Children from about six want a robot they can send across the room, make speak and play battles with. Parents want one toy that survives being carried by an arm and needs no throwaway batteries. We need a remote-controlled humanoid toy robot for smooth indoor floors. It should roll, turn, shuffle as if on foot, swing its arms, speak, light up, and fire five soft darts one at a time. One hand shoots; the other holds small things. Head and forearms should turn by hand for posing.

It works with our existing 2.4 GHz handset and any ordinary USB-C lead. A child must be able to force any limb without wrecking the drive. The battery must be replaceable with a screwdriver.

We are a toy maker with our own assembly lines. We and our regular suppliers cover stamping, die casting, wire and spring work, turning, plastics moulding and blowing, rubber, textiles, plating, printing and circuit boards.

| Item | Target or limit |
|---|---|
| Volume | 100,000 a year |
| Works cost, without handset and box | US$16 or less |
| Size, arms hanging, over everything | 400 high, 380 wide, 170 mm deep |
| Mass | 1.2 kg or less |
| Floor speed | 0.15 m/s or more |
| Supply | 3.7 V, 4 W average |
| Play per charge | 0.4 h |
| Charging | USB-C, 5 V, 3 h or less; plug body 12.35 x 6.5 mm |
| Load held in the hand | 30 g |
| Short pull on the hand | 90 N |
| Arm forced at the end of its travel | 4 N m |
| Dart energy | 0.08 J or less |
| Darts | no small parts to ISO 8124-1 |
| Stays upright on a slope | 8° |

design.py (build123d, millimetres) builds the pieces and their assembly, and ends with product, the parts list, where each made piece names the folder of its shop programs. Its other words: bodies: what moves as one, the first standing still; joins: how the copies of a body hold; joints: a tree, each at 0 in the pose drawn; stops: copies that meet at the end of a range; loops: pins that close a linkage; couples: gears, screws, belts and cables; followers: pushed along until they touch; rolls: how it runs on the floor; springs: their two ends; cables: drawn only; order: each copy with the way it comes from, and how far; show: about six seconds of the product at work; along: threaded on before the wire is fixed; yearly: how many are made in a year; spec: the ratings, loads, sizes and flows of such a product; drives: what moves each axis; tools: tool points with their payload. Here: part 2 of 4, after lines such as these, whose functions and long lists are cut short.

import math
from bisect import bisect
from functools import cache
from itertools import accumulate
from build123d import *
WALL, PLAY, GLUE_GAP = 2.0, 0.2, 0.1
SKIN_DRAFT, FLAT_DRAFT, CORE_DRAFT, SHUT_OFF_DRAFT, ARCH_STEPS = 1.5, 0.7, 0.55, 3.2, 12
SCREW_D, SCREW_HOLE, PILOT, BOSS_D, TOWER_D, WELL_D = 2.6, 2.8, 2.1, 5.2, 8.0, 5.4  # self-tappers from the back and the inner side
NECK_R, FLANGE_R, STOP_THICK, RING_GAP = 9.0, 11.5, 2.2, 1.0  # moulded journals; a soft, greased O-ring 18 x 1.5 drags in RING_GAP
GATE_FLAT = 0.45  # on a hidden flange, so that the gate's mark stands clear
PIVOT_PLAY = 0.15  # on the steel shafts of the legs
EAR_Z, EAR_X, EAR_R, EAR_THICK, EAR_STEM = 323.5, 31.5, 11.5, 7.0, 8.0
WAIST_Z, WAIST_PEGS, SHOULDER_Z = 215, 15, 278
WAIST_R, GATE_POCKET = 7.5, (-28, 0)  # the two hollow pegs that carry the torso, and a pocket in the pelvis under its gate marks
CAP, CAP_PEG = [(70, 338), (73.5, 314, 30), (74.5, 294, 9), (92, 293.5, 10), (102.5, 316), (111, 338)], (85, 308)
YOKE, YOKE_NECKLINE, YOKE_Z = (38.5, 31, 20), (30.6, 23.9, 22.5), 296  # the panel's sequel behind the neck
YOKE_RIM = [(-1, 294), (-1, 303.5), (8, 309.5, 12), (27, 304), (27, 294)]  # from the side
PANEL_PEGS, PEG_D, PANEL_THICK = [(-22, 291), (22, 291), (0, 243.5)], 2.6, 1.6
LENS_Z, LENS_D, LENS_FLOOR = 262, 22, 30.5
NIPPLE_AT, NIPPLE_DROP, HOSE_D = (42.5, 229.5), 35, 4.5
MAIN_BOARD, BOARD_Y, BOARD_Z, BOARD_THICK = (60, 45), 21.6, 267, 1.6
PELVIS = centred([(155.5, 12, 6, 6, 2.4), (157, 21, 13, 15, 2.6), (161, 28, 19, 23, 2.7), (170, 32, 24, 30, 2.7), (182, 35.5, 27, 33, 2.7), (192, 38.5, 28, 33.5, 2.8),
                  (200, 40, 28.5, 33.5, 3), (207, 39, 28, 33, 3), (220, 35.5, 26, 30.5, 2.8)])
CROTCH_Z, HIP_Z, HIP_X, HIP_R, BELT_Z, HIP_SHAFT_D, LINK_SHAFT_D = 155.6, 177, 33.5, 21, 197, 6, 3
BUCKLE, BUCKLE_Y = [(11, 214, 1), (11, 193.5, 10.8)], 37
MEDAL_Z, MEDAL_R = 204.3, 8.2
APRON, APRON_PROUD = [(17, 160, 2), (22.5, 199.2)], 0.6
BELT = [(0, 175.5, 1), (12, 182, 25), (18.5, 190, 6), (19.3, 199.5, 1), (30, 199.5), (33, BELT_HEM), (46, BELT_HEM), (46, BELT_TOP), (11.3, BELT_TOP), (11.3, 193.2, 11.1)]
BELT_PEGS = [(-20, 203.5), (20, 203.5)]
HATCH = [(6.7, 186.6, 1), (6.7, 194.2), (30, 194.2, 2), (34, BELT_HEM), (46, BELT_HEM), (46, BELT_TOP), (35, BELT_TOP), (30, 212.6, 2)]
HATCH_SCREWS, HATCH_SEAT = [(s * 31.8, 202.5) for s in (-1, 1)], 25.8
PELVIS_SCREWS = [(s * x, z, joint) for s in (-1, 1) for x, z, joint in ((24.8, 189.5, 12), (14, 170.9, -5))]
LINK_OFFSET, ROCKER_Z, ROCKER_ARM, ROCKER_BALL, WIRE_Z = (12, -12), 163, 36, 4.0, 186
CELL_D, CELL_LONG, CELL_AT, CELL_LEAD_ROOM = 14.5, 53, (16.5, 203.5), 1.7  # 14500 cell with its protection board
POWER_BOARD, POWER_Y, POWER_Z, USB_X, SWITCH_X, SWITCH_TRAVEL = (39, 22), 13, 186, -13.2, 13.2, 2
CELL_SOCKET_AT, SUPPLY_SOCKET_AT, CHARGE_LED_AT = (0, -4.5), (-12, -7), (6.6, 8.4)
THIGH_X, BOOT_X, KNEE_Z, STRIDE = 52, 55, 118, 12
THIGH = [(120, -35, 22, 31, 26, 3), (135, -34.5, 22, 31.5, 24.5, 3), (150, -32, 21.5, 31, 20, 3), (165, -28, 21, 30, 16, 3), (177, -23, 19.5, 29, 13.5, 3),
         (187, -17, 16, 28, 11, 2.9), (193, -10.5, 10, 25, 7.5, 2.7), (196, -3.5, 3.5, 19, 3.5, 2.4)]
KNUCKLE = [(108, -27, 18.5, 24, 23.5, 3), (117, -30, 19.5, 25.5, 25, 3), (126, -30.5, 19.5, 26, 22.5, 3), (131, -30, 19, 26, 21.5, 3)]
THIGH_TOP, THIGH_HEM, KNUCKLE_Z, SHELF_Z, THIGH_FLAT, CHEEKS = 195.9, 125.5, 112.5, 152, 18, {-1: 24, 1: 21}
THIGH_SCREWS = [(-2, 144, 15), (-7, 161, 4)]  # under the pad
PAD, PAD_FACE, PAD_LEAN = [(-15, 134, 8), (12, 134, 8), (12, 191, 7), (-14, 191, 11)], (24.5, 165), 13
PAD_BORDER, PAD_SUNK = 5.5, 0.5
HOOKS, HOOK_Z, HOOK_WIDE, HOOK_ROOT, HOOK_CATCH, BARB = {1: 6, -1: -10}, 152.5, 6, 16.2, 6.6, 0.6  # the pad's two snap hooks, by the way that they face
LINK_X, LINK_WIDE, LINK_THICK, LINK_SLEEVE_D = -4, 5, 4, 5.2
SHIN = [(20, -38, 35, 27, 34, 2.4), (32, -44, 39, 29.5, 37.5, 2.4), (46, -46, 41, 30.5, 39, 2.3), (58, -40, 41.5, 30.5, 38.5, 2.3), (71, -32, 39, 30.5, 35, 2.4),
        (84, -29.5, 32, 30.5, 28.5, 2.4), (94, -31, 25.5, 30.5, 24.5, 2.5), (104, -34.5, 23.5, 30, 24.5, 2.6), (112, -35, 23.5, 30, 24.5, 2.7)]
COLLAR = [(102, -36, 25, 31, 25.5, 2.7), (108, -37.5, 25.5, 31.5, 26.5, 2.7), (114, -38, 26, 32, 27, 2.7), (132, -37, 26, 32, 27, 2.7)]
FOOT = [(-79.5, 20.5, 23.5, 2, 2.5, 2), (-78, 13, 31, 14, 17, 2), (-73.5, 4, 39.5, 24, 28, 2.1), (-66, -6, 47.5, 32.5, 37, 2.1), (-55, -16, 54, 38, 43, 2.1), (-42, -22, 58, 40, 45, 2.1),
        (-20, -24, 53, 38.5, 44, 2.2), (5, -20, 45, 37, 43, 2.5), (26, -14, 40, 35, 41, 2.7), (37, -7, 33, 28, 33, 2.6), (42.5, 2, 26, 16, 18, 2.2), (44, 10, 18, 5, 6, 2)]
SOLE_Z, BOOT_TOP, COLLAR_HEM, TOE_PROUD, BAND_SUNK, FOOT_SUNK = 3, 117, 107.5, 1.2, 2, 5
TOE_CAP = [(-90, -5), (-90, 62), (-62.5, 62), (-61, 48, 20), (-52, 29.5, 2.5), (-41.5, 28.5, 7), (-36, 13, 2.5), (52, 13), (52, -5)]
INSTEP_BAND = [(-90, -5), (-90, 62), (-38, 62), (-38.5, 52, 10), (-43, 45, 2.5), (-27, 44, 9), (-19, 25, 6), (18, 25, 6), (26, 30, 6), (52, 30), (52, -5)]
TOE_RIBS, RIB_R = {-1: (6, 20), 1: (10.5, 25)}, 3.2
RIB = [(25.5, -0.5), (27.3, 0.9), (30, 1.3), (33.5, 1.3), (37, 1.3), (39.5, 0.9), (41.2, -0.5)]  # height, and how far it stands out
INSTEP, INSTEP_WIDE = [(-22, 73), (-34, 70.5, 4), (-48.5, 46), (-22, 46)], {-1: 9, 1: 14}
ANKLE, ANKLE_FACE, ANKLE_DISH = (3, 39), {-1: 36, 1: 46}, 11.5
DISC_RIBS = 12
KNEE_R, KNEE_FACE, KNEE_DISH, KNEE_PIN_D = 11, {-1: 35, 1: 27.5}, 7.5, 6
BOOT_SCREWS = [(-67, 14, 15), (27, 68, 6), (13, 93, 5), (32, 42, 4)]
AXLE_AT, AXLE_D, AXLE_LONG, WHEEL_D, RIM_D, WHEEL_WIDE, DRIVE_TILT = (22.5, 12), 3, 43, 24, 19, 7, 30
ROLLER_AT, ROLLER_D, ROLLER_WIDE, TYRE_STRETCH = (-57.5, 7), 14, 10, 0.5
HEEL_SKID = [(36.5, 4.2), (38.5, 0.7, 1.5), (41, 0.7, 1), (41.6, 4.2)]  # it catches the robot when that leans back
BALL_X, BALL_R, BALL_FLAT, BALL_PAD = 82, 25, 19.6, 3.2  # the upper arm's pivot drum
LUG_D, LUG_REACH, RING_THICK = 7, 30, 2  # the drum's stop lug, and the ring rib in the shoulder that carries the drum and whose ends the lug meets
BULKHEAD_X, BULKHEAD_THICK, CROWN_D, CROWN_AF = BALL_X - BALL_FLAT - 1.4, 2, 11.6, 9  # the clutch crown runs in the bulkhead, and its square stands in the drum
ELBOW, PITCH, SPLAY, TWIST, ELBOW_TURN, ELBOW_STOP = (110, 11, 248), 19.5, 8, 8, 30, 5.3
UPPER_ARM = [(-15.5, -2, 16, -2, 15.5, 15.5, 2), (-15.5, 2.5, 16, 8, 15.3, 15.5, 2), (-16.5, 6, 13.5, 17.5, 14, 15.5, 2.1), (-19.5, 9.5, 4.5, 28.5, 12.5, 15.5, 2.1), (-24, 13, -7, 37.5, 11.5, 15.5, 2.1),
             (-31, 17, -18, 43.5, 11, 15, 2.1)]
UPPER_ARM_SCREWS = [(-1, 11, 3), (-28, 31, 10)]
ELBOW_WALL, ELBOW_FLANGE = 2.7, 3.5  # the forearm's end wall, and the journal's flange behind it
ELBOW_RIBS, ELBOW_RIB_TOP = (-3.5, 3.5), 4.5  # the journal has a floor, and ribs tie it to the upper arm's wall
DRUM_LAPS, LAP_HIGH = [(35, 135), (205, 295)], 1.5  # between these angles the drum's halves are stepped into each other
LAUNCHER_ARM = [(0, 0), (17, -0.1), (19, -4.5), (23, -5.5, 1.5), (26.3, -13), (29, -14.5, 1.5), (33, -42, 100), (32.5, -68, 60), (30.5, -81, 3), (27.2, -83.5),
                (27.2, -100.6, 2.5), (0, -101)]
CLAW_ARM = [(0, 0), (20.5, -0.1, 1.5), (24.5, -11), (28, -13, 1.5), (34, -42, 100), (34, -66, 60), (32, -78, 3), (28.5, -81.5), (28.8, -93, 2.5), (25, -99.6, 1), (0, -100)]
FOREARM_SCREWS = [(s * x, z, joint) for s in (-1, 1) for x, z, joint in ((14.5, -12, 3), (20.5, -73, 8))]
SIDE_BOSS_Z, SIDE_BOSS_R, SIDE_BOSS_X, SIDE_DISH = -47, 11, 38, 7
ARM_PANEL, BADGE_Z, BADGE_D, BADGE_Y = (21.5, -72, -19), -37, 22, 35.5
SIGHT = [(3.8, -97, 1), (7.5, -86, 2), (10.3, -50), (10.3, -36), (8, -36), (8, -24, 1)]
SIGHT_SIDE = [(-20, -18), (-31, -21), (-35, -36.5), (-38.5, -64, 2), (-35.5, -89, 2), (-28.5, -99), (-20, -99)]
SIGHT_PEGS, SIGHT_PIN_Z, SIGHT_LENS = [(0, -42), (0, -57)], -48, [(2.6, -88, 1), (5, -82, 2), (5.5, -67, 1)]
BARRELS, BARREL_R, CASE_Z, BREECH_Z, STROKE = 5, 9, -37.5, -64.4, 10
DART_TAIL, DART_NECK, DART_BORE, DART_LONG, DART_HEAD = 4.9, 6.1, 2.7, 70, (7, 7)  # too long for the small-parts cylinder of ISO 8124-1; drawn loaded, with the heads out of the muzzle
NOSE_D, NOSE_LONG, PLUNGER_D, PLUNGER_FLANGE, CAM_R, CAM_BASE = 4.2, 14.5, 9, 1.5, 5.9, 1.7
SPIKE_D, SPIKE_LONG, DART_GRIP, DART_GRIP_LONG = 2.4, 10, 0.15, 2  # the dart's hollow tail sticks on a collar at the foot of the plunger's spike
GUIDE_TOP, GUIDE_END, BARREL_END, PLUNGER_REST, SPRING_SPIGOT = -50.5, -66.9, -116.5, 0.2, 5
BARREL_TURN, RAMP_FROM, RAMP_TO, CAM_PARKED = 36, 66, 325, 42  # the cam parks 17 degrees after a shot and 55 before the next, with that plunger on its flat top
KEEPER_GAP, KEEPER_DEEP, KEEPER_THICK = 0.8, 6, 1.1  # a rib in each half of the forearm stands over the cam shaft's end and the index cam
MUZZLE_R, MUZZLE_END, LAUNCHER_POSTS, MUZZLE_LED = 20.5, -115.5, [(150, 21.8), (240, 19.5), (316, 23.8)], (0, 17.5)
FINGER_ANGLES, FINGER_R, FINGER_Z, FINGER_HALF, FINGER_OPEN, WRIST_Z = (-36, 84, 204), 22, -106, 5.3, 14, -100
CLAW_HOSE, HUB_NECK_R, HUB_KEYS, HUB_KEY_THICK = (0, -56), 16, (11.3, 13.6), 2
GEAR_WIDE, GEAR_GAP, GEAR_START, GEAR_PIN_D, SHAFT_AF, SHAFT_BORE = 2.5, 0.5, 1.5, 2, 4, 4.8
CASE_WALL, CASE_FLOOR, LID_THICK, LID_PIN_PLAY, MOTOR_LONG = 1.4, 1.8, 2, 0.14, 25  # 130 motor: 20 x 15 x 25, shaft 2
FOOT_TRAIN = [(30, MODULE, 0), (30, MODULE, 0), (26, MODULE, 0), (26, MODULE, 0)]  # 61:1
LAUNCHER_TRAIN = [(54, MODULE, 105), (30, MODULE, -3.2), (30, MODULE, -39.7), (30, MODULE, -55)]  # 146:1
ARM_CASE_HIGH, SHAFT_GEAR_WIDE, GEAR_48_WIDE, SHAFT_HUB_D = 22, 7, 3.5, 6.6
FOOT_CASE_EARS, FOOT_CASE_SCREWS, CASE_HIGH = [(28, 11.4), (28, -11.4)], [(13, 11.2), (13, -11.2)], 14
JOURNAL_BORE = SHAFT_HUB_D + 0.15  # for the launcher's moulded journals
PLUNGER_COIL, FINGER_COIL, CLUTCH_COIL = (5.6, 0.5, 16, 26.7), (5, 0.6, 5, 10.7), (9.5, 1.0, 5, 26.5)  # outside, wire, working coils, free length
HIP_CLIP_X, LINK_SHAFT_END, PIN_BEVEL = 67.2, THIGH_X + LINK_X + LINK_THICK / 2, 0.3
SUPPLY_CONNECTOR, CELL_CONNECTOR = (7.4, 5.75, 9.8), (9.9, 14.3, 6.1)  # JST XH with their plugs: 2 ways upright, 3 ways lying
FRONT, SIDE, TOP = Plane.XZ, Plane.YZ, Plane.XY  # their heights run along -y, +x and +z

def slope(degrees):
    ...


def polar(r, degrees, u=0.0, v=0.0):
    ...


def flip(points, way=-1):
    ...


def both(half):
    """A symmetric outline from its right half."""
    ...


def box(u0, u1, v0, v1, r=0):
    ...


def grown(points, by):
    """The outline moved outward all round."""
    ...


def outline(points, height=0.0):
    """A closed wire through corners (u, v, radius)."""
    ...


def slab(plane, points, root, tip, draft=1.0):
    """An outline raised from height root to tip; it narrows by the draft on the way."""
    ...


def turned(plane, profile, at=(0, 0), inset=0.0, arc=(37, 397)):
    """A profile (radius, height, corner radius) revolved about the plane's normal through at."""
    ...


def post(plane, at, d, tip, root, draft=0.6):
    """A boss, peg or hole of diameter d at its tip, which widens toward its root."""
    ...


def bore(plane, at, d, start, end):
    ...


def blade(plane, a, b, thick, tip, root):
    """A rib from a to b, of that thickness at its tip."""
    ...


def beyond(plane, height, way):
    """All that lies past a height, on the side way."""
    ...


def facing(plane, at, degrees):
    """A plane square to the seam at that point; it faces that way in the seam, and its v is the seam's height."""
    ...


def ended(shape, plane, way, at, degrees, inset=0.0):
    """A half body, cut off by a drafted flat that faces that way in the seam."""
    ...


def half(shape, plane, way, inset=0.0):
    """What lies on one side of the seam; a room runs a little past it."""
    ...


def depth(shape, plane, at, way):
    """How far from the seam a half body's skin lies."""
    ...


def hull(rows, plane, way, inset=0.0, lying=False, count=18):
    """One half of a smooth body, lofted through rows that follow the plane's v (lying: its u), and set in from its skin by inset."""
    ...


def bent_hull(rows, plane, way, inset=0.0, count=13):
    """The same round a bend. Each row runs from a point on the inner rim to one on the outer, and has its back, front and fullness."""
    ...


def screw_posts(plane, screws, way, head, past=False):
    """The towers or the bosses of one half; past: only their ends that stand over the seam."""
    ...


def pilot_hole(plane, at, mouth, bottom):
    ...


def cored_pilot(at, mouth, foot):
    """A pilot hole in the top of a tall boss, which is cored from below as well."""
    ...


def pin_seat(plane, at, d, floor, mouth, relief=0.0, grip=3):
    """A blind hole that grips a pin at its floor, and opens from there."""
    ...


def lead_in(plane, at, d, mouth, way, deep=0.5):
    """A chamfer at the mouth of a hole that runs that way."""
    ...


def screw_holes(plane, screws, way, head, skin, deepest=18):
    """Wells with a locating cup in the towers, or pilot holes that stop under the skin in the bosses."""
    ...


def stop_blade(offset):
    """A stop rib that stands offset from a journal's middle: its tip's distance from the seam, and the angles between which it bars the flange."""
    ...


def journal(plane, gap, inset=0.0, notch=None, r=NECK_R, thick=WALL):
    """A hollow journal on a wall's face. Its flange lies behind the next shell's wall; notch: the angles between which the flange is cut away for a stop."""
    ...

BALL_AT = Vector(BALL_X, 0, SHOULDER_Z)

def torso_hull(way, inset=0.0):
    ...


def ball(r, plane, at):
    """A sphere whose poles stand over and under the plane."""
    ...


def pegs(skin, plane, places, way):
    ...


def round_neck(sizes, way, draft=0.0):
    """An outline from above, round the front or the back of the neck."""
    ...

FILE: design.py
def make_yoke():
    """It carries the chest panel's two arms on round the back of the neck, with a standing rim at its inner edge."""
    inside, top = round_neck(YOKE_NECKLINE, -1), EAR_Z - EAR_R
    with BuildPart() as yoke:
        add(torso_hull(-1, -GLUE_GAP - PANEL_THICK) & slab(TOP, round_neck(YOKE, -1), top, YOKE_Z, -0.6))
        add(slab(TOP, grown(inside, PANEL_THICK), top, YOKE_Z, -0.6) & slab(SIDE, YOKE_RIM, -40, 40, 0))
        add([torso_hull(-1, -GLUE_GAP), slab(TOP, inside, top, YOKE_Z, 0.6), beyond(FRONT, -0.05, 1)], mode=Mode.SUBTRACT)
    return yoke.part


@cache
def make_left_shoulder_cap():
    """It reaches from the front to the seam. Turned round, it is the back of the right shoulder's cap, so that the torso still opens."""
    with BuildPart() as cap:
        add(torso_hull(1, -GLUE_GAP - 1.4) & slab(FRONT, CAP, 0.05, 45, 0.6))
        add(torso_hull(1, -GLUE_GAP), mode=Mode.SUBTRACT)
        add(pegs(torso_hull(1), FRONT, [CAP_PEG], 1))
    return cap.part


def make_right_shoulder_cap():
    return mirrored(make_left_shoulder_cap)


def make_chest_lens():
    r = LENS_D / 2
    with BuildPart() as lens:
        add(turned(TOP, [(r - 1.4, 0), (r + 1.1, 0), (r + 1, 3.2), (r, 3.2), (r - 0.1, 5.6, 1), (6, 9, 8), (2.4, 9.4), (2, 10), (0, 10), (0, 8), (5.4, 7.5, 7), (r - 1.6, 4.8)]))
        add(beyond(SIDE, r + 1 - GATE_FLAT, 1), mode=Mode.SUBTRACT)
    return lens.part


# ---------------------------------------------------------------- pelvis
LINK_TOP = (LINK_OFFSET[0], HIP_Z + LINK_OFFSET[1])
LINK_FOOT = (LINK_OFFSET[0], KNEE_Z + LINK_OFFSET[1])
ROCKER_TOP = ROCKER_Z + 5.5


@cache
def pelvis_hull(way, inset=0.0):
    return hull(PELVIS, FRONT, way, inset)


@cache
def pelvis_skin(way, inset=0.0):
    body = ended(ended(pelvis_hull(way, inset), FRONT, way, (0, WAIST_Z), 90, inset), FRONT, way, (0, CROTCH_Z), -90, inset)
    barrel = half(turned(SIDE, [(0, -36), (HIP_R, -36), (HIP_R, -24), (12, -8), (12, 8), (HIP_R, 24), (HIP_R, 36), (0, 36)], (0, HIP_Z), inset), FRONT, way, inset)
    buckle = [slab(FRONT, grown(both(BUCKLE), -inset), 25, BUCKLE_Y - inset, 2)] if way > 0 else []
    sides = [slab(FRONT, grown(flip(box(HIP_X, 60, 140, BELT_Z), s), inset), -way, way * 40, -FLAT_DRAFT) for s in (1, -1)]
    necks = [half(journal(Plane((s * WAIST_PEGS, 0, WAIST_Z)), PLAY, inset, r=WAIST_R), FRONT, way, inset) for s in (1, -1)]
    return body.fuse(barrel, *buckle).cut(*sides).fuse(*necks)


def pelvis_notches():
    rocker_way = both([(0, ROCKER_Z - 2.6), (6.5, ROCKER_Z - 2.2, 1.8), (6.5, ROCKER_Z + 2.2, 1.8), (0, ROCKER_Z + 2.6)])
    return [bore(SIDE, (0, HIP_Z), HIP_SHAFT_D + GLUE_GAP, -40, 40), bore(TOP, (0, 0), 4 + PLAY, 150, ROCKER_TOP + 3), post(TOP, GATE_POCKET, 5, WAIST_Z - 0.4, WAIST_Z + 0.5, 30),
            *(cut for s in (1, -1) for cut in (slab(SIDE, rocker_way, s * (HIP_X - 4), s * 40, 0), slab(SIDE, box(-5, 5, WIRE_Z - 2.5, WIRE_Z + 2.5, 2.4), s * (HIP_X - 3), s * 40, 0)))]


def rocker_shelf(way):
    return blade(FRONT, (-5, ROCKER_TOP + 0.9), (5, ROCKER_TOP + 0.9), 1.3, -way, way * 40)


def cell_bed():
    return bore(SIDE, CELL_AT, CELL_D + GLUE_GAP, -CELL_LONG / 2, CELL_LONG / 2)


def make_pelvis_front():
    y, z = CELL_AT
    webs = [blade(FRONT, (x, z - 4.2), (x, WAIST_Z), 1.4, -1, 40) for x in (-5, 5)]
    cradles = [blade(FRONT, (x, z - 3.9), (x, z + 5), 1.1, CELL_D / 2 - y - 2.6, 0.5) for x in (-5, 5)]
    board_stops = [((x, POWER_Z - 2), (x, POWER_Z + 3.5), 1.2, POWER_BOARD[1] / 2 - POWER_Y + GLUE_GAP) for x in (-9, 9)]
    with BuildPart() as pelvis:
        add(pelvis_skin(1))
        add(pelvis_hull(1, -APRON_PROUD) & slab(FRONT, both(APRON), 14, 40, CORE_DRAFT).cut(slab(FRONT, grown(both(BELT), PLAY), 10, 41, -CORE_DRAFT)))
        add(turned(FRONT, [(0, BUCKLE_Y - 0.5), (MEDAL_R + 0.5, BUCKLE_Y - 0.5), (MEDAL_R - 0.4, BUCKLE_Y + 0.8, 0.6), (0, BUCKLE_Y + 0.8)], (0, MEDAL_Z)))
        with BuildPart(mode=Mode.SUBTRACT):
            add(pelvis_skin(1, WALL))
            add([*screw_posts(FRONT, PELVIS_SCREWS, 1, -1), rocker_shelf(1), *webs, *(blade(FRONT, *stop, 40) for stop in board_stops)], mode=Mode.SUBTRACT)
        add([*screw_posts(FRONT, PELVIS_SCREWS, 1, -1, past=True), *cradles, *(blade(FRONT, *stop, 0.5) for stop in board_stops)])
        add([*pelvis_notches(), cell_bed(), *screw_holes(FRONT, PELVIS_SCREWS, 1, -1, pelvis_skin(1)), *(bore(FRONT, at, PEG_D + 2 * GLUE_GAP, 26, 40) for at in BELT_PEGS)], mode=Mode.SUBTRACT)
    return pelvis.part


def cell_window():
    """The cell's way in, with room for its leads, and a notch in the sill in front of its socket."""
    wide, high, notch = CELL_LONG / 2 + CELL_LEAD_ROOM, CELL_D / 2 + PLAY, CELL_CONNECTOR[0] / 2 + 0.4
    sill, foot = CELL_AT[1] - high, POWER_Z + BOARD_THICK + 0.4
    return slab(FRONT, both([(notch, foot, 0.5), (notch, sill), (wide, sill, 0.5), (wide, CELL_AT[1] + high, 0.5)]), -19, -32, -CORE_DRAFT)


def hatch_pilots():
    return [pilot_hole(FRONT, at, -HATCH_SEAT, 11 - HATCH_SEAT) for at in HATCH_SCREWS]


def power_windows():
    z = POWER_Z + BOARD_THICK
    return [slab(FRONT, box(USB_X - 6.3, USB_X + 6.3, z - 1.7, z + 4.9, 2.5), -20, -32, -1),  # for a USB-C plug, 12.35 x 6.5
            slab(FRONT, box(SWITCH_X - 2.6, SWITCH_X + 2.6, z + 0.4, z + 3.2, 0.3), -20, -32, -1), post(FRONT, (CHARGE_LED_AT[0] + 1.5, z + 1), 1.5, -22, -32)]


def link_shaft_holes():
    return [bore(SIDE, LINK_TOP, LINK_SHAFT_D + GLUE_GAP, s * 20, s * 80) for s in (1, -1)]


def make_pelvis_back():
    wide, long = POWER_BOARD
    hatch_bosses = [post(FRONT, at, BOSS_D, 12.5 - HATCH_SEAT, -40) for at in HATCH_SCREWS]
    rails = [slab(FRONT, flip(box(wide / 2 - 1.2, wide / 2 + 1.4, POWER_Z - 1.4, POWER_Z + BOARD_THICK + 1.4), s), -4, -35, -0.6) for s in (1, -1)]
    board_slot = slab(FRONT, grown(box(-wide / 2, wide / 2, POWER_Z, POWER_Z + BOARD_THICK), PLAY / 2), -POWER_Y - long / 2, -3, -CORE_DRAFT)
    with BuildPart() as pelvis:
        add(pelvis_skin(-1))
        with BuildPart(mode=Mode.SUBTRACT):
            add(pelvis_skin(-1, WALL))
            add([*screw_posts(FRONT, PELVIS_SCREWS, -1, -1), rocker_shelf(-1), *rails, *hatch_bosses], mode=Mode.SUBTRACT)
        add(screw_posts(FRONT, PELVIS_SCREWS, -1, -1, past=True))
        add([*pelvis_notches(), board_slot, *power_windows(), *link_shaft_holes(), *screw_holes(FRONT, PELVIS_SCREWS, -1, -1, pelvis_skin(-1)),
             cell_window(), *hatch_pilots()], mode=Mode.SUBTRACT)
    return pelvis.part


def belt_band(way, shape, gap):
    return (pelvis_hull(way, -GLUE_GAP - 1.4) & slab(FRONT, shape, way * 0.05, way * 40, CORE_DRAFT)).cut(pelvis_hull(way, -gap))


def make_belt_front():
    with BuildPart() as belt:
        add(belt_band(1, both(BELT), GLUE_GAP))
        add(pegs(pelvis_hull(1), FRONT, BELT_PEGS, 1))
    return belt.part


def make_belt_back():
    """It is the cell's hatch as well; two ribs hold the cell in the cradles, and two keep it from sliding."""
    y, z = CELL_AT
    with BuildPart() as belt:
        add(belt_band(-1, both(HATCH), 0.02))
        add([post(FRONT, at, TOWER_D, -HATCH_SEAT - 1.2, -18).cut(pelvis_hull(-1, -0.02)) for at in HATCH_SCREWS])
        add([blade(FRONT, (x, z - 6.5), (x, z + 6.5), 1.1, -y - 4, -35) & pelvis_hull(-1, -0.7) for x in (-14, 14)])
        add([blade(FRONT, (x, z - 3), (x, z + 3), 1.1, -y - 2, -35) & pelvis_hull(-1, -0.7) for x in (-CELL_LONG / 2 - 0.75, CELL_LONG / 2 + 0.75)])
        add([cell_bed(), *(hole for at in HATCH_SCREWS for hole in (bore(FRONT, at, SCREW_HOLE, -18, -30), post(FRONT, at, WELL_D, -HATCH_SEAT, -32)))], mode=Mode.SUBTRACT)
    return belt.part


def make_rocker():
    """Its balls stand in the two thighs, so that one leg goes back as the other goes forward. Its arms spring to the stops if both legs are forced one way."""
    with BuildPart() as rocker:
        with BuildSketch(Plane.XY.offset(-1.5)):
            Polygon(*both([(0, -3), (ROCKER_ARM, -1.2), (ROCKER_ARM, 1.2), (0, 3)]), align=None)
        extrude(amount=3)
        with Locations((ROCKER_ARM, 0), (-ROCKER_ARM, 0)):
            Sphere(ROCKER_BALL / 2)
        add(turned(TOP, [(1, -7.3), (2, -7.3), (2, -4.9), (3.1, -4.9), (3.2, 0), (3.1, ROCKER_TOP - ROCKER_Z), (2, ROCKER_TOP - ROCKER_Z), (2, 8), (1, 8)]))
        add(bore(TOP, (0, 0), 2, -8, 9), mode=Mode.SUBTRACT)
    return rocker.part


# ---------------------------------------------------------------- legs: the left one is drawn; way 1 is its outer half
def mirrored(make):
    with BuildPart() as other:
        add(make())
        mirror(about=Plane.YZ, mode=Mode.REPLACE)
    return other.part


@cache
def thigh_hull(way, inset=0.0):
    return hull(THIGH, SIDE, way, inset)


@cache
def thigh_skin(way, inset=0.0):
    knuckle = ended(hull(KNUCKLE, SIDE, way, inset, count=8), SIDE, way, (0, KNUCKLE_Z), -90, -0.5 * (inset > 0))
    dents = [post(SIDE, (0, KNEE_Z), 2 * (KNEE_R + 0.3 + inset), way * (CHEEKS[way] - inset), way * 40, 1)]
    if way < 0:
        dents.append(slab(SIDE, grown(box(-50, 50, SHELF_Z, 210), inset), inset - THIGH_FLAT, -40, -2))
    return ended(ended(thigh_hull(way, inset), SIDE, way, (0, THIGH_TOP), 90, inset), SIDE, way, (0, THIGH_HEM), -90, inset).fuse(knuckle).cut(*dents)


def knee_hole(way):
    return bore(SIDE, (0, KNEE_Z), KNEE_PIN_D + PLAY, way * 15, way * 30)


def link_arc(degrees, out=0.0):
    """Where the link shaft stands in the thigh, at so many degrees of stride."""
    return polar(math.hypot(*LINK_OFFSET) + out, math.degrees(math.atan2(LINK_OFFSET[1], LINK_OFFSET[0])) + degrees, 0, HIP_Z)


def link_slot():
    """The levelling link's sleeve runs in this slot; its ends stop the stride."""
    with BuildPart() as slot:
        with BuildSketch(SIDE.offset(-THIGH_FLAT - 1)):
            SlotArc(Edge.make_three_point_arc(*(link_arc(a) for a in (-STRIDE + 0.5, 0, STRIDE - 0.5))), LINK_SLEEVE_D + 2 * PLAY)
        extrude(amount=WALL + 2)
    return slot.part

def thigh_inner_holes():
    ball = ROCKER_BALL / 2 + 0.08
    plug_way = slab(SIDE, box(-4, 4, WIRE_Z - 2.8, WIRE_Z + 3.2, 1.2), -THIGH_FLAT - 1, WALL + 0.3 - THIGH_FLAT, 0)  # it passes a JST PH plug, 5.8 x 4.5
    return [knee_hole(-1), link_slot(), plug_way, pin_seat(SIDE, (0, HIP_Z), HIP_SHAFT_D + PIVOT_PLAY, -THIGH_FLAT - 0.5, -5),
            slab(SIDE, box(-ball, ball, ROCKER_Z - 3.2, ROCKER_Z + 2.8, 1), -THIGH_FLAT - 1, WALL + 0.3 - THIGH_FLAT, 0)]


@cache
def make_left_thigh_inner():
    with BuildPart() as thigh:
        add(thigh_skin(-1))
        with BuildPart(mode=Mode.SUBTRACT):
            add(thigh_skin(-1, WALL))
            add([*screw_posts(SIDE, THIGH_SCREWS[:1], -1, 1), post(SIDE, THIGH_SCREWS[1][:2], BOSS_D, -THIGH_SCREWS[1][2], -20), post(SIDE, (0, HIP_Z), HIP_SHAFT_D + 3.5, -10, -20)], mode=Mode.SUBTRACT)
        add([*thigh_inner_holes(), *screw_holes(SIDE, THIGH_SCREWS, -1, 1, thigh_skin(-1))], mode=Mode.SUBTRACT)
    return thigh.part


def hook_box(s, inner, outer, room=0.0):
    """An outline beside one of the pad's hooks, measured from its face toward the barb."""
    return box(HOOKS[s] + s * inner, HOOKS[s] + s * outer, HOOK_Z - HOOK_WIDE / 2 - room, HOOK_Z + HOOK_WIDE / 2 + room)


def hook_windows():
    return [slab(SIDE, hook_box(s, inner, outer, room), floor, 25, -SHUT_OFF_DRAFT) for s in HOOKS
            for inner, outer, room, floor in ((-2.1, PLAY, 0.3, HOOK_CATCH - 0.5), (-2, BARB + 3 * PLAY, 0.45, HOOK_ROOT - PLAY))]


def thigh_outer_holes():
    return [knee_hole(1), bore(SIDE, (0, HIP_Z), HIP_SHAFT_D + PIVOT_PLAY, 5, 20), *hook_windows()]


@cache
def make_left_thigh_outer():
    keeper = (link_arc(-STRIDE - 6, 0.7), link_arc(STRIDE + 6, 0.7), 1.4, LINK_SHAFT_END - THIGH_X + 0.3)  # this rib covers the end of the link shaft through the whole stride
    with BuildPart() as thigh:
        add(thigh_skin(1))
        with BuildPart(mode=Mode.SUBTRACT):
            add(thigh_skin(1, WALL))
            add([*screw_posts(SIDE, THIGH_SCREWS, 1, 1), blade(SIDE, *keeper, 20),
                 *(slab(SIDE, hook_box(s, 0, 2.5), HOOK_CATCH, 22, -0.6) for s in HOOKS)], mode=Mode.SUBTRACT)
        add([*screw_posts(SIDE, THIGH_SCREWS, 1, 1, past=True), blade(SIDE, *keeper, 0.5), post(SIDE, (0, HIP_Z), HIP_SHAFT_D + 4.4, HIP_CLIP_X - THIGH_X - PLAY / 2, 9, 0.6)])
        add([*thigh_outer_holes(), *screw_holes(SIDE, THIGH_SCREWS, 1, 1, thigh_skin(1))], mode=Mode.SUBTRACT)
    return thigh.part


PAD_PLANE, PAD_RIM = Plane((PAD_FACE[0], 0, PAD_FACE[1]), (0, 1, 0), (1, 0, slope(PAD_LEAN))), [(u, v - PAD_FACE[1], r) for u, v, r in PAD]


def pad_body(inset=0.0):
    rim, crown = grown(PAD_RIM, -inset), -1.8
    return Solid.make_loft([outline(grown(rim, 2.6), -13), outline(grown(rim, -0.6), crown - inset), outline(grown(rim, -2.6), -inset - 0.4 * (inset > 0))], True).moved(PAD_PLANE.location)


def pad_hook(s):
    """It holds by a square ledge. With the boot opened, a blade through the knee presses it free, and the pad lifts off the screws and the hip's clip."""
    tip, peak, ledge = HOOK_CATCH - 2.4, BARB + PLAY, HOOK_CATCH - 0.15
    barb = [(tip + 0.1, -0.3), (tip + 0.1, 0), (HOOK_CATCH - 0.75, peak), (ledge, peak), (ledge, -0.3)]
    root = slab(SIDE, hook_box(s, -1.2, peak + 0.1, PLAY), HOOK_ROOT, 35, -0.6) & pad_body(0.75).fuse(slab(SIDE, hook_box(s, -3, 3, 1), 0, 22, 0))
    return root.fuse(slab(SIDE, hook_box(s, -1, 0), tip, HOOK_ROOT + 0.5, -0.6), slab(TOP, [(x, HOOKS[s] + s * y) for x, y in barb], HOOK_Z - HOOK_WIDE / 2 + 0.1, HOOK_Z + HOOK_WIDE / 2 - 0.1, 0))


@cache
def make_left_thigh_pad():
    with BuildPart() as pad:
        add(pad_body())
        with BuildPart(mode=Mode.SUBTRACT):
            add(pad_body(1.5))
            add([post(SIDE, s[:2], WELL_D - 0.1, 10, 40) for s in THIGH_SCREWS], mode=Mode.SUBTRACT)
        add(thigh_hull(1, -GLUE_GAP), mode=Mode.SUBTRACT)
        tips = [(s[:2], depth(thigh_hull(1), SIDE, s[:2], 1)) for s in THIGH_SCREWS]
        add([bore(SIDE, at, WELL_D, d - 3, d + 2) for at, d in tips])
        add([post(SIDE, at, 2.8, d + 4.5, d - 4) for at, d in tips], mode=Mode.SUBTRACT)
        add([pad_hook(s) for s in HOOKS])
        add(slab(PAD_PLANE, grown(PAD_RIM, -PAD_BORDER), -PAD_SUNK, 0.5, -30), mode=Mode.SUBTRACT)
    return pad.part


def make_right_thigh_inner():
    return mirrored(make_left_thigh_inner)


def make_right_thigh_outer():
    return mirrored(make_left_thigh_outer)


def make_right_thigh_pad():
    return mirrored(make_left_thigh_pad)


def make_levelling_link():
    """With the thigh it makes a parallelogram, which keeps the sole flat. Its sleeve stands in the thigh's slot, where it is in sight as it takes the link shaft."""
    long, mouth = HIP_Z - KNEE_Z, PLAY - THIGH_FLAT - LINK_X
    with BuildPart() as link:
        with BuildSketch():
            with Locations((0, -long / 2)):
                Rectangle(LINK_WIDE, long)
            with Locations((0, 0), (0, -long)):
                Circle(LINK_SHAFT_D)
                Circle((LINK_SHAFT_D + PIVOT_PLAY) / 2, mode=Mode.SUBTRACT)
        extrude(amount=LINK_THICK / 2, both=True)
        add(post(TOP, (0, 0), LINK_SLEEVE_D, mouth, -LINK_THICK / 2, CORE_DRAFT))
        add([pin_seat(TOP, (0, 0), LINK_SHAFT_D + PIVOT_PLAY, 0, mouth - 1), lead_in(TOP, (0, 0), LINK_SHAFT_D + PIVOT_PLAY, mouth, 1)], mode=Mode.SUBTRACT)
    return link.part


DRIVE = Plane((0, *AXLE_AT), (0, *polar(1, 180 - DRIVE_TILT)), (-1, 0, 0))  # the foot's gear case in the left boot
WHEEL_SEATS = (-CASE_FLOOR - 0.25, CASE_HIGH + LID_THICK + 0.25)


def knee_cheek(way):
    """How far from the boot's seam the thigh bears on it."""
    return CHEEKS[way] + PLAY + way * (THIGH_X - BOOT_X)


@cache
def foot_hull(way, inset=0.0, sunk=0):
    """The foot, or a slimmer one that starts inside the toe; toward the heel that is sunk less."""
    rows = [(y, low, top - by, inner - by, outer - by, n) for y, low, top, inner, outer, n in FOOT[2:] for by in [sunk * min(outer / 37, 1)]] if sunk else FOOT
    return hull([(y - max(y, 0) * sunk / 110, *rest) for y, *rest in rows], SIDE, way, inset, lying=True, count=22)


@cache
def foot_skin(way, inset=0.0):
    layer = lambda shape, side: shape & slab(SIDE, grown(side, -inset), -way, way * 50, 0.7)
    foot = layer(foot_hull(way, inset - TOE_PROUD), TOE_CAP).fuse(layer(foot_hull(way, inset, BAND_SUNK), INSTEP_BAND), foot_hull(way, inset, FOOT_SUNK))
    return ended(foot, SIDE, way, (0, SOLE_Z), -90, inset)


@cache
def boot_skin(way, inset=0.0):
    face, knee, open_end = ANKLE_FACE[way], KNEE_FACE[way], inset > 0
    ankle = [(0, 15), (23.5, 15), (20.5, face - 9), (15.5, face, 2.2), (ANKLE_DISH + 0.6, face), (ANKLE_DISH, face - 1.5), (0, face - 1.5)]
    ear = [(0, knee_cheek(way) + 0.2 - 2.5 * inset), (KNEE_R, knee_cheek(way) + 0.2 - 2.5 * inset), (KNEE_R - 0.3, knee, 2.1), (0, knee)]
    collar = ended(hull(COLLAR, SIDE, way, inset, count=8), SIDE, way, (0, COLLAR_HEM), -90, inset)
    return foot_skin(way, inset).fuse(
        hull(SHIN, SIDE, way, inset), collar if open_end else ended(collar, SIDE, way, (0, BOOT_TOP), 90),
        slab(SIDE, grown(INSTEP, -inset), -0.3 * way * open_end, way * (INSTEP_WIDE[way] - inset), 1),
        *(turned(SIDE, [(r, way * h, *c) for r, h, *c in profile], at, inset) for profile, at in ((ankle, ANKLE), (ear, (0, KNEE_Z)))))


def toe_rib(way, x):
    """A round bead up the toe cap; a slide in the mould forms it."""
    rings = []
    for z, proud in RIB:
        spot, out = min(foot_hull(way, -TOE_PROUD).find_intersection_points(Axis((way * x, 0, z), (0, 1, 0))), key=lambda hit: hit[0].Y)
        rings.append(Wire.make_circle(RIB_R, Plane(spot + out * (proud - RIB_R), -out, Vector(1, 0, 0).cross(-out))))
    return Solid.make_loft(rings)


def wheel_face(way):
    """How far from the boot's seam the wheel on that side ends."""
    return WHEEL_SEATS[way < 0] * -way + WHEEL_WIDE


def axle_bearing(way):
    """A boss, webbed to the sole, that carries the robot's weight on the axle's end."""
    y, z = AXLE_AT
    return [post(SIDE, AXLE_AT, AXLE_D + 3.6, way * (wheel_face(way) + 0.3), way * 50), blade(SIDE, (y, SOLE_Z), (y, z), 1.3, way * (wheel_face(way) + 1.2), way * 50)]


def sole_openings(way):
    reach = wheel_face(way) + 0.7
    return [slab(SIDE, box(y - long, y + long, -5, 6), way * wide, -way, -SHUT_OFF_DRAFT)
            for (y, _), long, wide in ((AXLE_AT, WHEEL_D / 2 - 1.4, reach), (ROLLER_AT, ROLLER_D / 2 + 0.5, ROLLER_WIDE + 0.5))]


def drive_posts(way):
    """The gear case rides on the axle, and posts in its two ears take its torque; on the outer side a third backs the motor."""
    face = CASE_FLOOR + 0.05 if way > 0 else CASE_HIGH + LID_THICK + 0.05
    spots = [tuple(DRIVE.from_local_coords(at))[1:] for at in (*FOOT_CASE_EARS, train_shafts(FOOT_TRAIN)[-1])]
    ears = [turned(SIDE, [(0, way * (face - 4.5)), (1, way * (face - 4.5)), (1.22, way * (face - 4)), (1.27, way * face), (1.9, way * face), (2.4, way * 50), (0, way * 50)], at) for at in spots[:2]]
    return ears + [post(SIDE, spots[2], 3.6, CASE_FLOOR + MOTOR_LONG + 2.1, 50)] * (way > 0)


def dish_ring(at, r, floor):
    """A raised ring in a dish on the boot's inner side."""
    return turned(SIDE, [(r * 0.55 - 0.3, 0.2 - floor), (r * 0.7 + 0.3, 0.2 - floor), (r * 0.7, -floor - 0.6), (r * 0.55, -floor - 0.6)], at)


def boot_half(way):
    cheek, link_face = way * knee_cheek(way), LINK_X + THIGH_X - BOOT_X + way * (LINK_THICK / 2 + PLAY)
    web = ((LINK_FOOT[0], LINK_FOOT[1] - 2), (LINK_FOOT[0], LINK_FOOT[1] - 9 + way), 1.3, link_face + way * 0.4)
    axle_end = way * (AXLE_LONG / 2 + 0.4) - sum(WHEEL_SEATS) / 2
    with BuildPart() as boot:
        add([boot_skin(way), *(toe_rib(way, x) for x in TOE_RIBS[way]), slab(SIDE, HEEL_SKID, 0, way * 4)])
        with BuildPart(mode=Mode.SUBTRACT):
            add(boot_skin(way, WALL))
            add([*screw_posts(SIDE, BOOT_SCREWS, way, -1), *drive_posts(way), post(SIDE, LINK_FOOT, 5.6, link_face, way * 40), blade(SIDE, *web, way * 40),
                 post(SIDE, ROLLER_AT, 7.4, way * (ROLLER_WIDE + 0.3), way * 50), *axle_bearing(way)], mode=Mode.SUBTRACT)
        add([*screw_posts(SIDE, BOOT_SCREWS, way, -1, past=True), *drive_tips(way), *([post(SIDE, LINK_FOOT, 5.6, link_face, 0.5), blade(SIDE, *web, 0.5)] if way > 0 else []),
             turned(SIDE, [(0, way * (KNEE_FACE[way] - 1.2)), (4, way * (KNEE_FACE[way] - 1.2)), (3.8, cheek), (KNEE_PIN_D / 2, cheek), (KNEE_PIN_D / 2, cheek - way * 2.6),
                           (KNEE_PIN_D / 2 - 0.4, cheek - way * 3), (0, cheek - way * 3)], (0, KNEE_Z))])
        add([*sole_openings(way), *screw_holes(SIDE, BOOT_SCREWS, way, -1, boot_skin(way)), post(SIDE, (0, KNEE_Z), 2 * KNEE_DISH, way * (KNEE_FACE[way] - 0.8), way * 50, 10),
             post(SIDE, (0, KNEE_Z), 3, way * (KNEE_FACE[way] - 2.4), cheek - way * 4), bore(SIDE, LINK_FOOT, LINK_SHAFT_D, link_face - way, link_face + way * 6.5),
             bore(SIDE, ROLLER_AT, AXLE_D, 0, way * 15.2), bore(SIDE, AXLE_AT, AXLE_D + PIVOT_PLAY, 0, axle_end),
             lead_in(SIDE, AXLE_AT, AXLE_D + PIVOT_PLAY, way * (wheel_face(way) + 0.3), way)], mode=Mode.SUBTRACT)
        if way < 0:
            add([dish_ring(ANKLE, ANKLE_DISH, ANKLE_FACE[way] - 1.5), dish_ring((0, KNEE_Z), KNEE_DISH, KNEE_FACE[way] - 0.8)])
        add([post(SIDE, at, 2.1, way * (min(depth(boot_skin(way), SIDE, (at[0], at[1] + up), way) for up in (0, 2)) - 2.8), start)
             for at, start in ((LINK_FOOT, link_face + way * 6), (ROLLER_AT, way * 15), (AXLE_AT, axle_end - way * 0.2))], mode=Mode.SUBTRACT)
    return boot.part


def drive_tips(way):
    return [p & beyond(SIDE, 0.5, -1) for p in drive_posts(way)[:2]] if way > 0 else []


@cache
def make_left_boot_inner():
    return boot_half(-1)


@cache
def make_left_boot_outer():
    return boot_half(1)


def make_right_boot_inner():
    return mirrored(make_left_boot_inner)


def make_right_boot_outer():
    return mirrored(make_left_boot_outer)


def trim_disc(r):
    """A rim and a button, with a ring of ribs between them."""
    with BuildPart() as disc:
        add(turned(TOP, [(0, 0), (r, 0), (r - 0.1, 1.8, 0.5), (r * 0.72, 1.8), (r * 0.66, 1.2), (r * 0.46, 1.2), (r * 0.4, 1.8), (0, 1.8)]))
        add([blade(TOP, polar(r * 0.42, a), polar(r * 0.72, a), 0.6, 1.65, 1) for a in range(0, 360, 360 // DISC_RIBS)])
    return disc.part


def make_knee_disc():
    return trim_disc(KNEE_DISH - GLUE_GAP)


def make_ankle_disc():
    return trim_disc(ANKLE_DISH - GLUE_GAP)


# ---------------------------------------------------------------- upper arm: the left one is drawn, with the elbow at the origin
def forearm_place(side):
    return Pos(side * ELBOW[0], *ELBOW[1:]) * Rot(-PITCH, 0, 0) * Rot(0, -side * SPLAY, 0)


ROOT = (forearm_place(1).inverse() * Pos(BALL_AT)).position
ARM_SEAM = math.degrees(math.atan2(-ROOT.Y, -ROOT.X))  # the upper arm's seam holds the elbow's axis and the middle of the drum
UPPER_ARM_PLACE = forearm_place(1) * Rot(0, 0, ARM_SEAM)
LUG_UP = Vector(1, 0, 0).cross(Plane(UPPER_ARM_PLACE).y_dir).normalized()  # the lug stands on that seam, square to the shoulders' axis
LUG_WAY = math.degrees(math.atan2(LUG_UP.Z, LUG_UP.Y))
DRUM = Plane(UPPER_ARM_PLACE.inverse() * Plane(BALL_AT, LUG_UP, (-1, 0, 0)).location)  # at the drum's middle; its u runs to the lug, its heights to the crown
ELBOW_FACE, ELBOW_END = Plane((0, 0, RING_GAP), (1, 0, 0), (0, 0, -1)), -ELBOW_WALL - PLAY - ELBOW_FLANGE


@cache
def upper_arm_skin(way, inset=0.0):
    low, high = stop_blade(ELBOW_STOP)[1]
    stop = ARM_SEAM - TWIST - 90
    limb = ended(bent_hull(UPPER_ARM, FRONT, way, inset), FRONT, way, (0, RING_GAP), -90, inset)
    drum = half(ball(BALL_R - inset, Plane(DRUM.origin, DRUM.x_dir, (0, 1, 0)), (0, 0)), FRONT, way, inset)
    if way < 0:
        drum = drum.cut(beyond(DRUM, BALL_FLAT - BALL_PAD * inset / WALL, 1))
    elbow = half(journal(ELBOW_FACE, RING_GAP + ELBOW_WALL - WALL, inset, (stop - high - ELBOW_TURN, stop - low + ELBOW_TURN), thick=ELBOW_FLANGE), FRONT, way, inset)
    return limb.fuse(drum, ended(elbow, FRONT, way, (0, ELBOW_END), -90, inset) if inset else elbow)


def drum_laps(play=0.0):
    """The front half's tongues; with play, their rebates in the back half."""
    inner, outer, tip = BALL_R - WALL - 0.05 - 5 * play, BALL_R - WALL / 2 - 0.05 + play, -LAP_HIGH - 2 * play
    profile = [(inner, 2), (outer, 2), (outer, 0), (outer - 0.05, tip), (inner + 0.05, tip)]
    return [turned(FRONT, profile, (DRUM.origin.X, DRUM.origin.Z), arc=(start - 3 * play, end + 3 * play)) for start, end in DRUM_LAPS]


def crown_socket():
    wide = (CROWN_AF + PLAY / 2) / 2
    return slab(DRUM, box(-wide, wide, -wide, wide), BALL_FLAT - BALL_PAD - 0.1, BALL_FLAT + 0.1, 0)


def upper_arm_half(way):
    lug = turned(Plane(DRUM.origin, z_dir=DRUM.x_dir), [(0, BALL_R - 1.5), (LUG_D / 2, BALL_R - 1.5), (LUG_D / 2, LUG_REACH), (0, LUG_REACH + 0.2)])
    with BuildPart() as arm:
        add([upper_arm_skin(way), half(lug, FRONT, way)])
        with BuildPart(mode=Mode.SUBTRACT):
            add(upper_arm_skin(way, WALL))
            add([*screw_posts(FRONT, UPPER_ARM_SCREWS, way, -1), *(blade(FRONT, (x, ELBOW_END), (x, ELBOW_RIB_TOP), 1.2, -way, way * 20) for x in ELBOW_RIBS)], mode=Mode.SUBTRACT)
        if way < 0:
            add(screw_posts(FRONT, UPPER_ARM_SCREWS, way, -1, past=True))
            add([crown_socket(), *drum_laps(PLAY / 2)], mode=Mode.SUBTRACT)
        else:
            add(drum_laps())
        add(screw_holes(FRONT, UPPER_ARM_SCREWS, way, -1, upper_arm_skin(way)), mode=Mode.SUBTRACT)
    return arm.part


@cache
def make_left_upper_arm_front():
    return upper_arm_half(1)


@cache
def make_left_upper_arm_back():
    return upper_arm_half(-1)


def make_right_upper_arm_front():
    return mirrored(make_left_upper_arm_front)


def make_right_upper_arm_back():
    return mirrored(make_left_upper_arm_back)


# ---------------------------------------------------------------- forearms: the elbow at the origin, side 1 is the claw's
SIDE_BOSSES = [facing(FRONT, (s * SIDE_BOSS_X, SIDE_BOSS_Z), 90 - 90 * s) for s in (1, -1)]


def barrel(side, inset=0.0):
    """The forearm's drum; its end faces lean for draft."""
    profile = CLAW_ARM if side > 0 else LAUNCHER_ARM
    return turned(TOP, [(0, 0.5), (profile[1][0], -0.3, *profile[1][2:]), *profile[2:-1], (0, profile[-1][1] - 0.6)], inset=inset)


@cache
def forearm_skin(side, way, inset=0.0):
    bosses = [turned(p.offset(-0.3 * inset), [(0, -12), (SIDE_BOSS_R + 4, -12), (SIDE_BOSS_R - 1, -0.2, 2.2), (1, 0.3), (0, 0.3)], inset=inset) for p in SIDE_BOSSES]
    badge = [turned(FRONT, [(0, 20), (BADGE_D / 2 + 5, 20), (BADGE_D / 2, BADGE_Y, 2.1), (0, BADGE_Y)], (0, BADGE_Z), inset)] if side > 0 and way > 0 else []
    return half(barrel(side, inset).fuse(*bosses, *badge), FRONT, way, inset)


def forearm_reliefs(side, way):
    """Lugs on the collar, and the claw arm's panel and cuff plate."""
    r = 24.5 if side > 0 else 26.2
    ring = turned(TOP, [(r - 5.2, -3.2 - 2 * (side < 0)), (r - 2, -3.4 - 2 * (side < 0), 1), (r + 2.2, -15), (r + 1, -15.2)])
    lugs = [ring & slab(FRONT, box(-3.6, 3.6, -20, 0), way * 10, way * 35, 1), ring & slab(FRONT, box(-40, 40, -20, 0), 0, way * 3.4, 0)]
    if side > 0 and way > 0:
        wide, low, high = ARM_PANEL
        lugs += [barrel(side, -0.6).cut(barrel(side, 1)) & s for s in (slab(FRONT, box(-wide, wide, low, high, 7), 12, 40, 1), slab(FRONT, both([(12, -92.5, 1), (8, -84.5, 1)]), 20, 40, 1))]
    return lugs


def forearm_notches(side):
    mouth = HUB_NECK_R if side > 0 else MUZZLE_R
    hose = [bore(SIDE_BOSSES[1], (0, 0), HOSE_D + PLAY, 1, -WALL - 1)] if side < 0 else []
    return [bore(TOP, (0, 0), 2 * NECK_R + 1.5 * PLAY, 1, -ELBOW_WALL - 0.6), bore(TOP, (0, 0), 2 * mouth + PLAY, -96.5, -104), *hose]


def side_dishes():
    return [turned(p, [(0, -1), (1.2, -1), (SIDE_DISH - 0.5, -0.7), (SIDE_DISH + 0.3, 1), (0, 1)]) for p in SIDE_BOSSES]


def sight_lugs(grow=0.0):
    return [turned(FRONT, [(0, 24), (7 + grow, 24), (3.6 + grow, 32 + grow, 3), (0, 32 + grow)], (s * 12.5, SIGHT_PIN_Z)) for s in (1, -1)]


def forearm_half(side, way):
    end_wall = turned(TOP, [(0, 1), (25, 1), (25, -ELBOW_WALL - 0.65), (0, -ELBOW_WALL + 0.35)])
    ribs = [blade(FRONT, (-side * ELBOW_STOP, 1), (-side * ELBOW_STOP, ELBOW_END), STOP_THICK, -stop_blade(ELBOW_STOP)[0], -30)] if way < 0 else []
    if side < 0:
        ribs += [blade(FRONT, (-7, z), (7, z), 1.2, way * tip, way * 40) for z, tip in ((BREECH_Z + 0.75, 21), (BREECH_Z - WALL - 0.75, 21), (-96.2, 21.3))]
        ribs.append(blade(FRONT, (0, BREECH_Z + 0.75), (0, BREECH_Z - WALL - 0.75), 4, way * 23.6, way * 40).cut(blade(FRONT, (0, -50), (0, -70), 1.4, way * 40, way * 20)))
        keeper = CAM_SHAFT_Z + CAM_SHAFT_LONG + KEEPER_GAP
        ribs.append(blade(FRONT, (0, keeper), (0, keeper + KEEPER_DEEP), KEEPER_THICK, -way, way * 40))
    holes = [bore(FRONT, at, PEG_D + 2 * GLUE_GAP, 28, 40) for at in SIGHT_PEGS] if side < 0 < way else [bore(FRONT, CLAW_HOSE, HOSE_D + PLAY, -29, -38)] if way < 0 < side else []
    with BuildPart() as arm:
        add([forearm_skin(side, way), *forearm_reliefs(side, way)])
        if side < 0 < way:
            add(sight_lugs())
        with BuildPart(mode=Mode.SUBTRACT):
            add(forearm_skin(side, way, WALL))
            add([*screw_posts(FRONT, FOREARM_SCREWS, way, -1), end_wall, *ribs], mode=Mode.SUBTRACT)
        if way < 0:
            add(screw_posts(FRONT, FOREARM_SCREWS, way, -1, past=True))
        add([*forearm_notches(side), *side_dishes(), *holes, *screw_holes(FRONT, FOREARM_SCREWS, way, -1, forearm_skin(side, way), 13)], mode=Mode.SUBTRACT)
    return arm.part


def make_launcher_arm_front():
    return forearm_half(-1, 1)


def make_launcher_arm_back():
    return forearm_half(-1, -1)


def make_claw_arm_front():
    return forearm_half(1, 1)


def make_claw_arm_back():
    return forearm_half(1, -1)


def sight_body(inset=0.0):
    return slab(FRONT, grown(both(SIGHT), -inset), 22, 42, 0.6) & slab(SIDE, grown(SIGHT_SIDE, -inset), -20, 20, 0)


def sight_lens_plane():
    (y0, z0, _), (y1, z1, _) = SIGHT_SIDE[3:5]
    return Plane((0, y0, z0), (1, 0, 0), (0, z1 - z0, y0 - y1))


def sight_lens_shape(grow, root, tip, draft):
    return slab(sight_lens_plane(), grown([(u, v - SIGHT_SIDE[3][1] + 0.8, r) for u, v, r in both(SIGHT_LENS)], grow), root, tip, draft)


def make_sight():
    with BuildPart() as sight:
        add(sight_body())
        add([post(FRONT, (s * 10.3, SIGHT_PIN_Z), 3.2, 34.5, 28, 12) for s in (1, -1)])
        with BuildPart(mode=Mode.SUBTRACT):
            add(sight_body(1.6))
            add([post(FRONT, at, PEG_D, 29, 45) for at in SIGHT_PEGS], mode=Mode.SUBTRACT)
        add([barrel(-1, -GLUE_GAP), sight_lens_shape(GLUE_GAP, -0.6, 1, -10), *sight_lugs(PLAY)], mode=Mode.SUBTRACT)
        add([post(FRONT, at, PEG_D, 29, 33.5) for at in SIGHT_PEGS])
    return sight.part


def make_sight_lens():
    with BuildPart() as lens:
        add(sight_lens_shape(0, -0.6, 1.2, 12).moved(sight_lens_plane().location.inverse()))
    return lens.part


# ---------------------------------------------------------------- launcher: a helical cam draws five plungers back in turn, each with its dart, and lets them fly
BARREL_SPOTS = [polar(BARREL_R, BARREL_TURN + 360 / BARRELS * k) for k in range(BARRELS)]
FLANGE_REACH = math.degrees(math.acos((BARREL_R ** 2 + CAM_R ** 2 - PLUNGER_D ** 2 / 4) / (2 * BARREL_R * CAM_R)))
PLUNGER_LIFTS = [min(max(STROKE * (CAM_PARKED + 360 / BARRELS * k + FLANGE_REACH - RAMP_FROM) / (RAMP_TO - RAMP_FROM), PLUNGER_REST), STROKE) for k in range(BARRELS)]
CAM_TURN, CAM_SHAFT_Z, CAM_FOOT = BARREL_TURN - CAM_PARKED, BREECH_Z - 1.4, -WALL - 0.6
SPRING_ROOM = CASE_Z - CASE_FLOOR - BREECH_Z - CAM_BASE - PLUNGER_FLANGE


def make_muzzle_ring():
    with BuildPart() as ring:
        add(turned(TOP, [(MUZZLE_R - 1.6, -96.9), (MUZZLE_R + 2.3, -96.9), (MUZZLE_R + 2.3, -98.5), (MUZZLE_R, -98.5), (MUZZLE_R - 0.3, -112, 4), (MUZZLE_R - 1.3, MUZZLE_END),
                         (MUZZLE_R - 3, MUZZLE_END), (MUZZLE_R - 1.9, -111.5, 3)]))
    return ring.part


def make_muzzle_plate():
    with BuildPart() as plate:
        add(turned(TOP, [(0, MUZZLE_END), (MUZZLE_R - 4.4, MUZZLE_END), (MUZZLE_R - 4.3, MUZZLE_END + 1.2), (MUZZLE_R - 3.1, MUZZLE_END + 1.2), (MUZZLE_R - 3.1, MUZZLE_END),
                         (MUZZLE_R - 1.5, MUZZLE_END), (MUZZLE_R - 1.9, MUZZLE_END - 1.8, 0.8), (0, MUZZLE_END - 1.8)]))
        with Locations(BARREL_SPOTS):
            Hole(4.3, 200)
    return plate.part


def plunger_guides():
    """Five sleeves round the cam, in which the plungers' flanges run; two are opened where the motor passes."""
    flat = train_shafts(LAUNCHER_TRAIN)[-1][0] - 7.8
    motor_room = [(flat + u, v) for u, v in ((-2, 1.8), (0, 1.8), (0, -1.8), (-2, -1.8), (-2, -8.1), (5, -8.1), (5, 8.1), (-2, 8.1))]
    with BuildPart() as guides:
        add([post(TOP, at, PLUNGER_D + 2.9, GUIDE_TOP, BREECH_Z - 0.5, CORE_DRAFT) for at in BARREL_SPOTS])
        add([*(post(TOP, at, PLUNGER_D + 0.25, BREECH_Z - 1, GUIDE_TOP + 1, CORE_DRAFT) for at in BARREL_SPOTS), post(TOP, (0, 0), 2 * CAM_R + 0.6, BREECH_Z - 1, GUIDE_TOP + 1, CORE_DRAFT),
             slab(TOP, motor_room, BREECH_Z - 1, GUIDE_TOP + 1, -CORE_DRAFT)], mode=Mode.SUBTRACT)
    return guides.part

def make_barrel_block():
    motor, r = train_shafts(LAUNCHER_TRAIN)[-1], DART_TAIL / 2 + 0.18
    barrel_bore = [(0, BREECH_Z + 1), (NOSE_D / 2 + 0.1, BREECH_Z + 1), (NOSE_D / 2 + 0.06, GUIDE_END), (r, GUIDE_END), (r + (GUIDE_END - BARREL_END + 1) * slope(CORE_DRAFT), BARREL_END - 1), (0, BARREL_END - 1)]
    with BuildPart() as block:
        with BuildSketch(Plane.XY.offset(BREECH_Z)):
            Circle(27)
            Rectangle(60, 47, mode=Mode.INTERSECT)
            with Locations(motor):
                Circle(5.1, mode=Mode.SUBTRACT)
            with Locations(MUZZLE_LED):
                Circle(1.5 + GLUE_GAP / 2, mode=Mode.SUBTRACT)
        extrude(amount=-WALL)
        add([post(TOP, at, 8.3, BARREL_END, BREECH_Z - 1, CORE_DRAFT) for at in BARREL_SPOTS])
        add([post(TOP, polar(r, a), BOSS_D, CASE_Z - CASE_FLOOR, BREECH_Z - 1) for a, r in LAUNCHER_POSTS])
        add(plunger_guides())
        add([turned(TOP, barrel_bore, at) for at in BARREL_SPOTS], mode=Mode.SUBTRACT)
        add([bore(TOP, (0, 0), JOURNAL_BORE, BREECH_Z + 1, BREECH_Z - WALL - 1), *(hole for a, r in LAUNCHER_POSTS for hole in cored_pilot(polar(r, a), CASE_Z - CASE_FLOOR, BREECH_Z - WALL))], mode=Mode.SUBTRACT)
    return block.part


def make_firing_cam():
    """Its journal runs in the barrel block; the hexagon shaft only turns it."""
    inner, span, journal_r = CAM_R - 1.6, RAMP_TO - RAMP_FROM, SHAFT_HUB_D / 2
    rails = [Edge.make_helix(STROKE * 360 / span, STROKE, r, (0, 0, CAM_BASE)).rotate(Axis.Z, RAMP_FROM) for r in (inner - 0.5, CAM_R + 0.5)]
    with BuildPart() as cam:
        add(turned(TOP, [(inner, 1), (CAM_R, 1), (CAM_R - 0.12, CAM_BASE + STROKE), (inner + 0.12, CAM_BASE + STROKE)], arc=(RAMP_FROM + 2, 360)))
        add(Solid.extrude(Face.make_surface_from_curves(*rails), (0, 0, STROKE + 1)), mode=Mode.SUBTRACT)
        add(turned(TOP, [(0, CAM_FOOT), (journal_r - 0.4, CAM_FOOT), (journal_r, CAM_FOOT + 0.4), (journal_r, 0.1), (CAM_R + 0.02, 0.1), (CAM_R + 0.02, CAM_BASE), (3.3, CAM_BASE), (3.25, 5), (0, 5)]))
        add([shaft_hole(CAM_SHAFT_Z - BREECH_Z, 7, 0), lead_in(TOP, (0, 0), SHAFT_BORE, 5, -1, 0.3)], mode=Mode.SUBTRACT)
    return cam.part


def make_plunger():
    """It pushes the dart through its whole stroke, and lands on its shoulder. The spike fills the barrel's middle, so that a nail or a stick finds no seat."""
    shoulder, collar, top = -CAM_BASE - PLUNGER_REST, (DART_BORE + DART_GRIP) / 2, PLUNGER_FLANGE + SPRING_SPIGOT
    spike = [(0, -SPIKE_LONG), (0.3, -SPIKE_LONG), (SPIKE_D / 2 - 0.06, 2 - SPIKE_LONG), (SPIKE_D / 2, -DART_GRIP_LONG - 0.6), (collar - 0.02, -DART_GRIP_LONG), (collar, 0), (NOSE_D / 2 - 0.12, 0)]
    with BuildPart() as plunger:
        add(turned(TOP, [*((r, z - NOSE_LONG) for r, z in spike), (NOSE_D / 2, shoulder), (2.8, shoulder), (2.8, 0), (PLUNGER_D / 2, 0), (PLUNGER_D / 2, PLUNGER_FLANGE),
                         (2.2, PLUNGER_FLANGE), (2.1, top, 0.4), (1.1, top), (0.9, -9), (0, -9)]))
        add(beyond(SIDE, PLUNGER_D / 2 - GATE_FLAT, 1), mode=Mode.SUBTRACT)
    return plunger.part


def coil(sizes, long):
    outer, wire = sizes[:2]
    with BuildPart() as spring:
        with BuildSketch():
            Circle(outer / 2)
            Circle(outer / 2 - wire, mode=Mode.SUBTRACT)
        extrude(amount=long)
    return spring.part


def make_plunger_spring(k=0):
    """All five are one spring, each as far as the parked cam has pressed it."""
    return coil(PLUNGER_COIL, SPRING_ROOM - PLUNGER_LIFTS[k])


def make_dart():
    """A soft tube with a web in its middle and a cupped head."""
    (r, neck), tip = (DART_HEAD[0] / 2, DART_HEAD[1] - DART_LONG), -DART_LONG
    with BuildPart() as dart:
        add(turned(TOP, [(DART_BORE / 2, 0), (DART_TAIL / 2, 0), (DART_NECK / 2, neck), (r, neck), (r - 0.1, tip, 0.5), (r - 1.3, tip), (r - 1.4, neck - 2.5), (1.6, neck - 1.5),
                         (1.25, -32), (0, -32), (0, -30), (DART_BORE / 2 - 0.29, -30)]))
    return dart.part


# ---------------------------------------------------------------- claw
def finger_plane(angle):
    """At a finger's pin: u runs outward, v toward the elbow."""
    return Plane((*polar(FINGER_R, angle), FINGER_Z), (*polar(1, angle), 0), (*polar(1, angle - 90), 0))
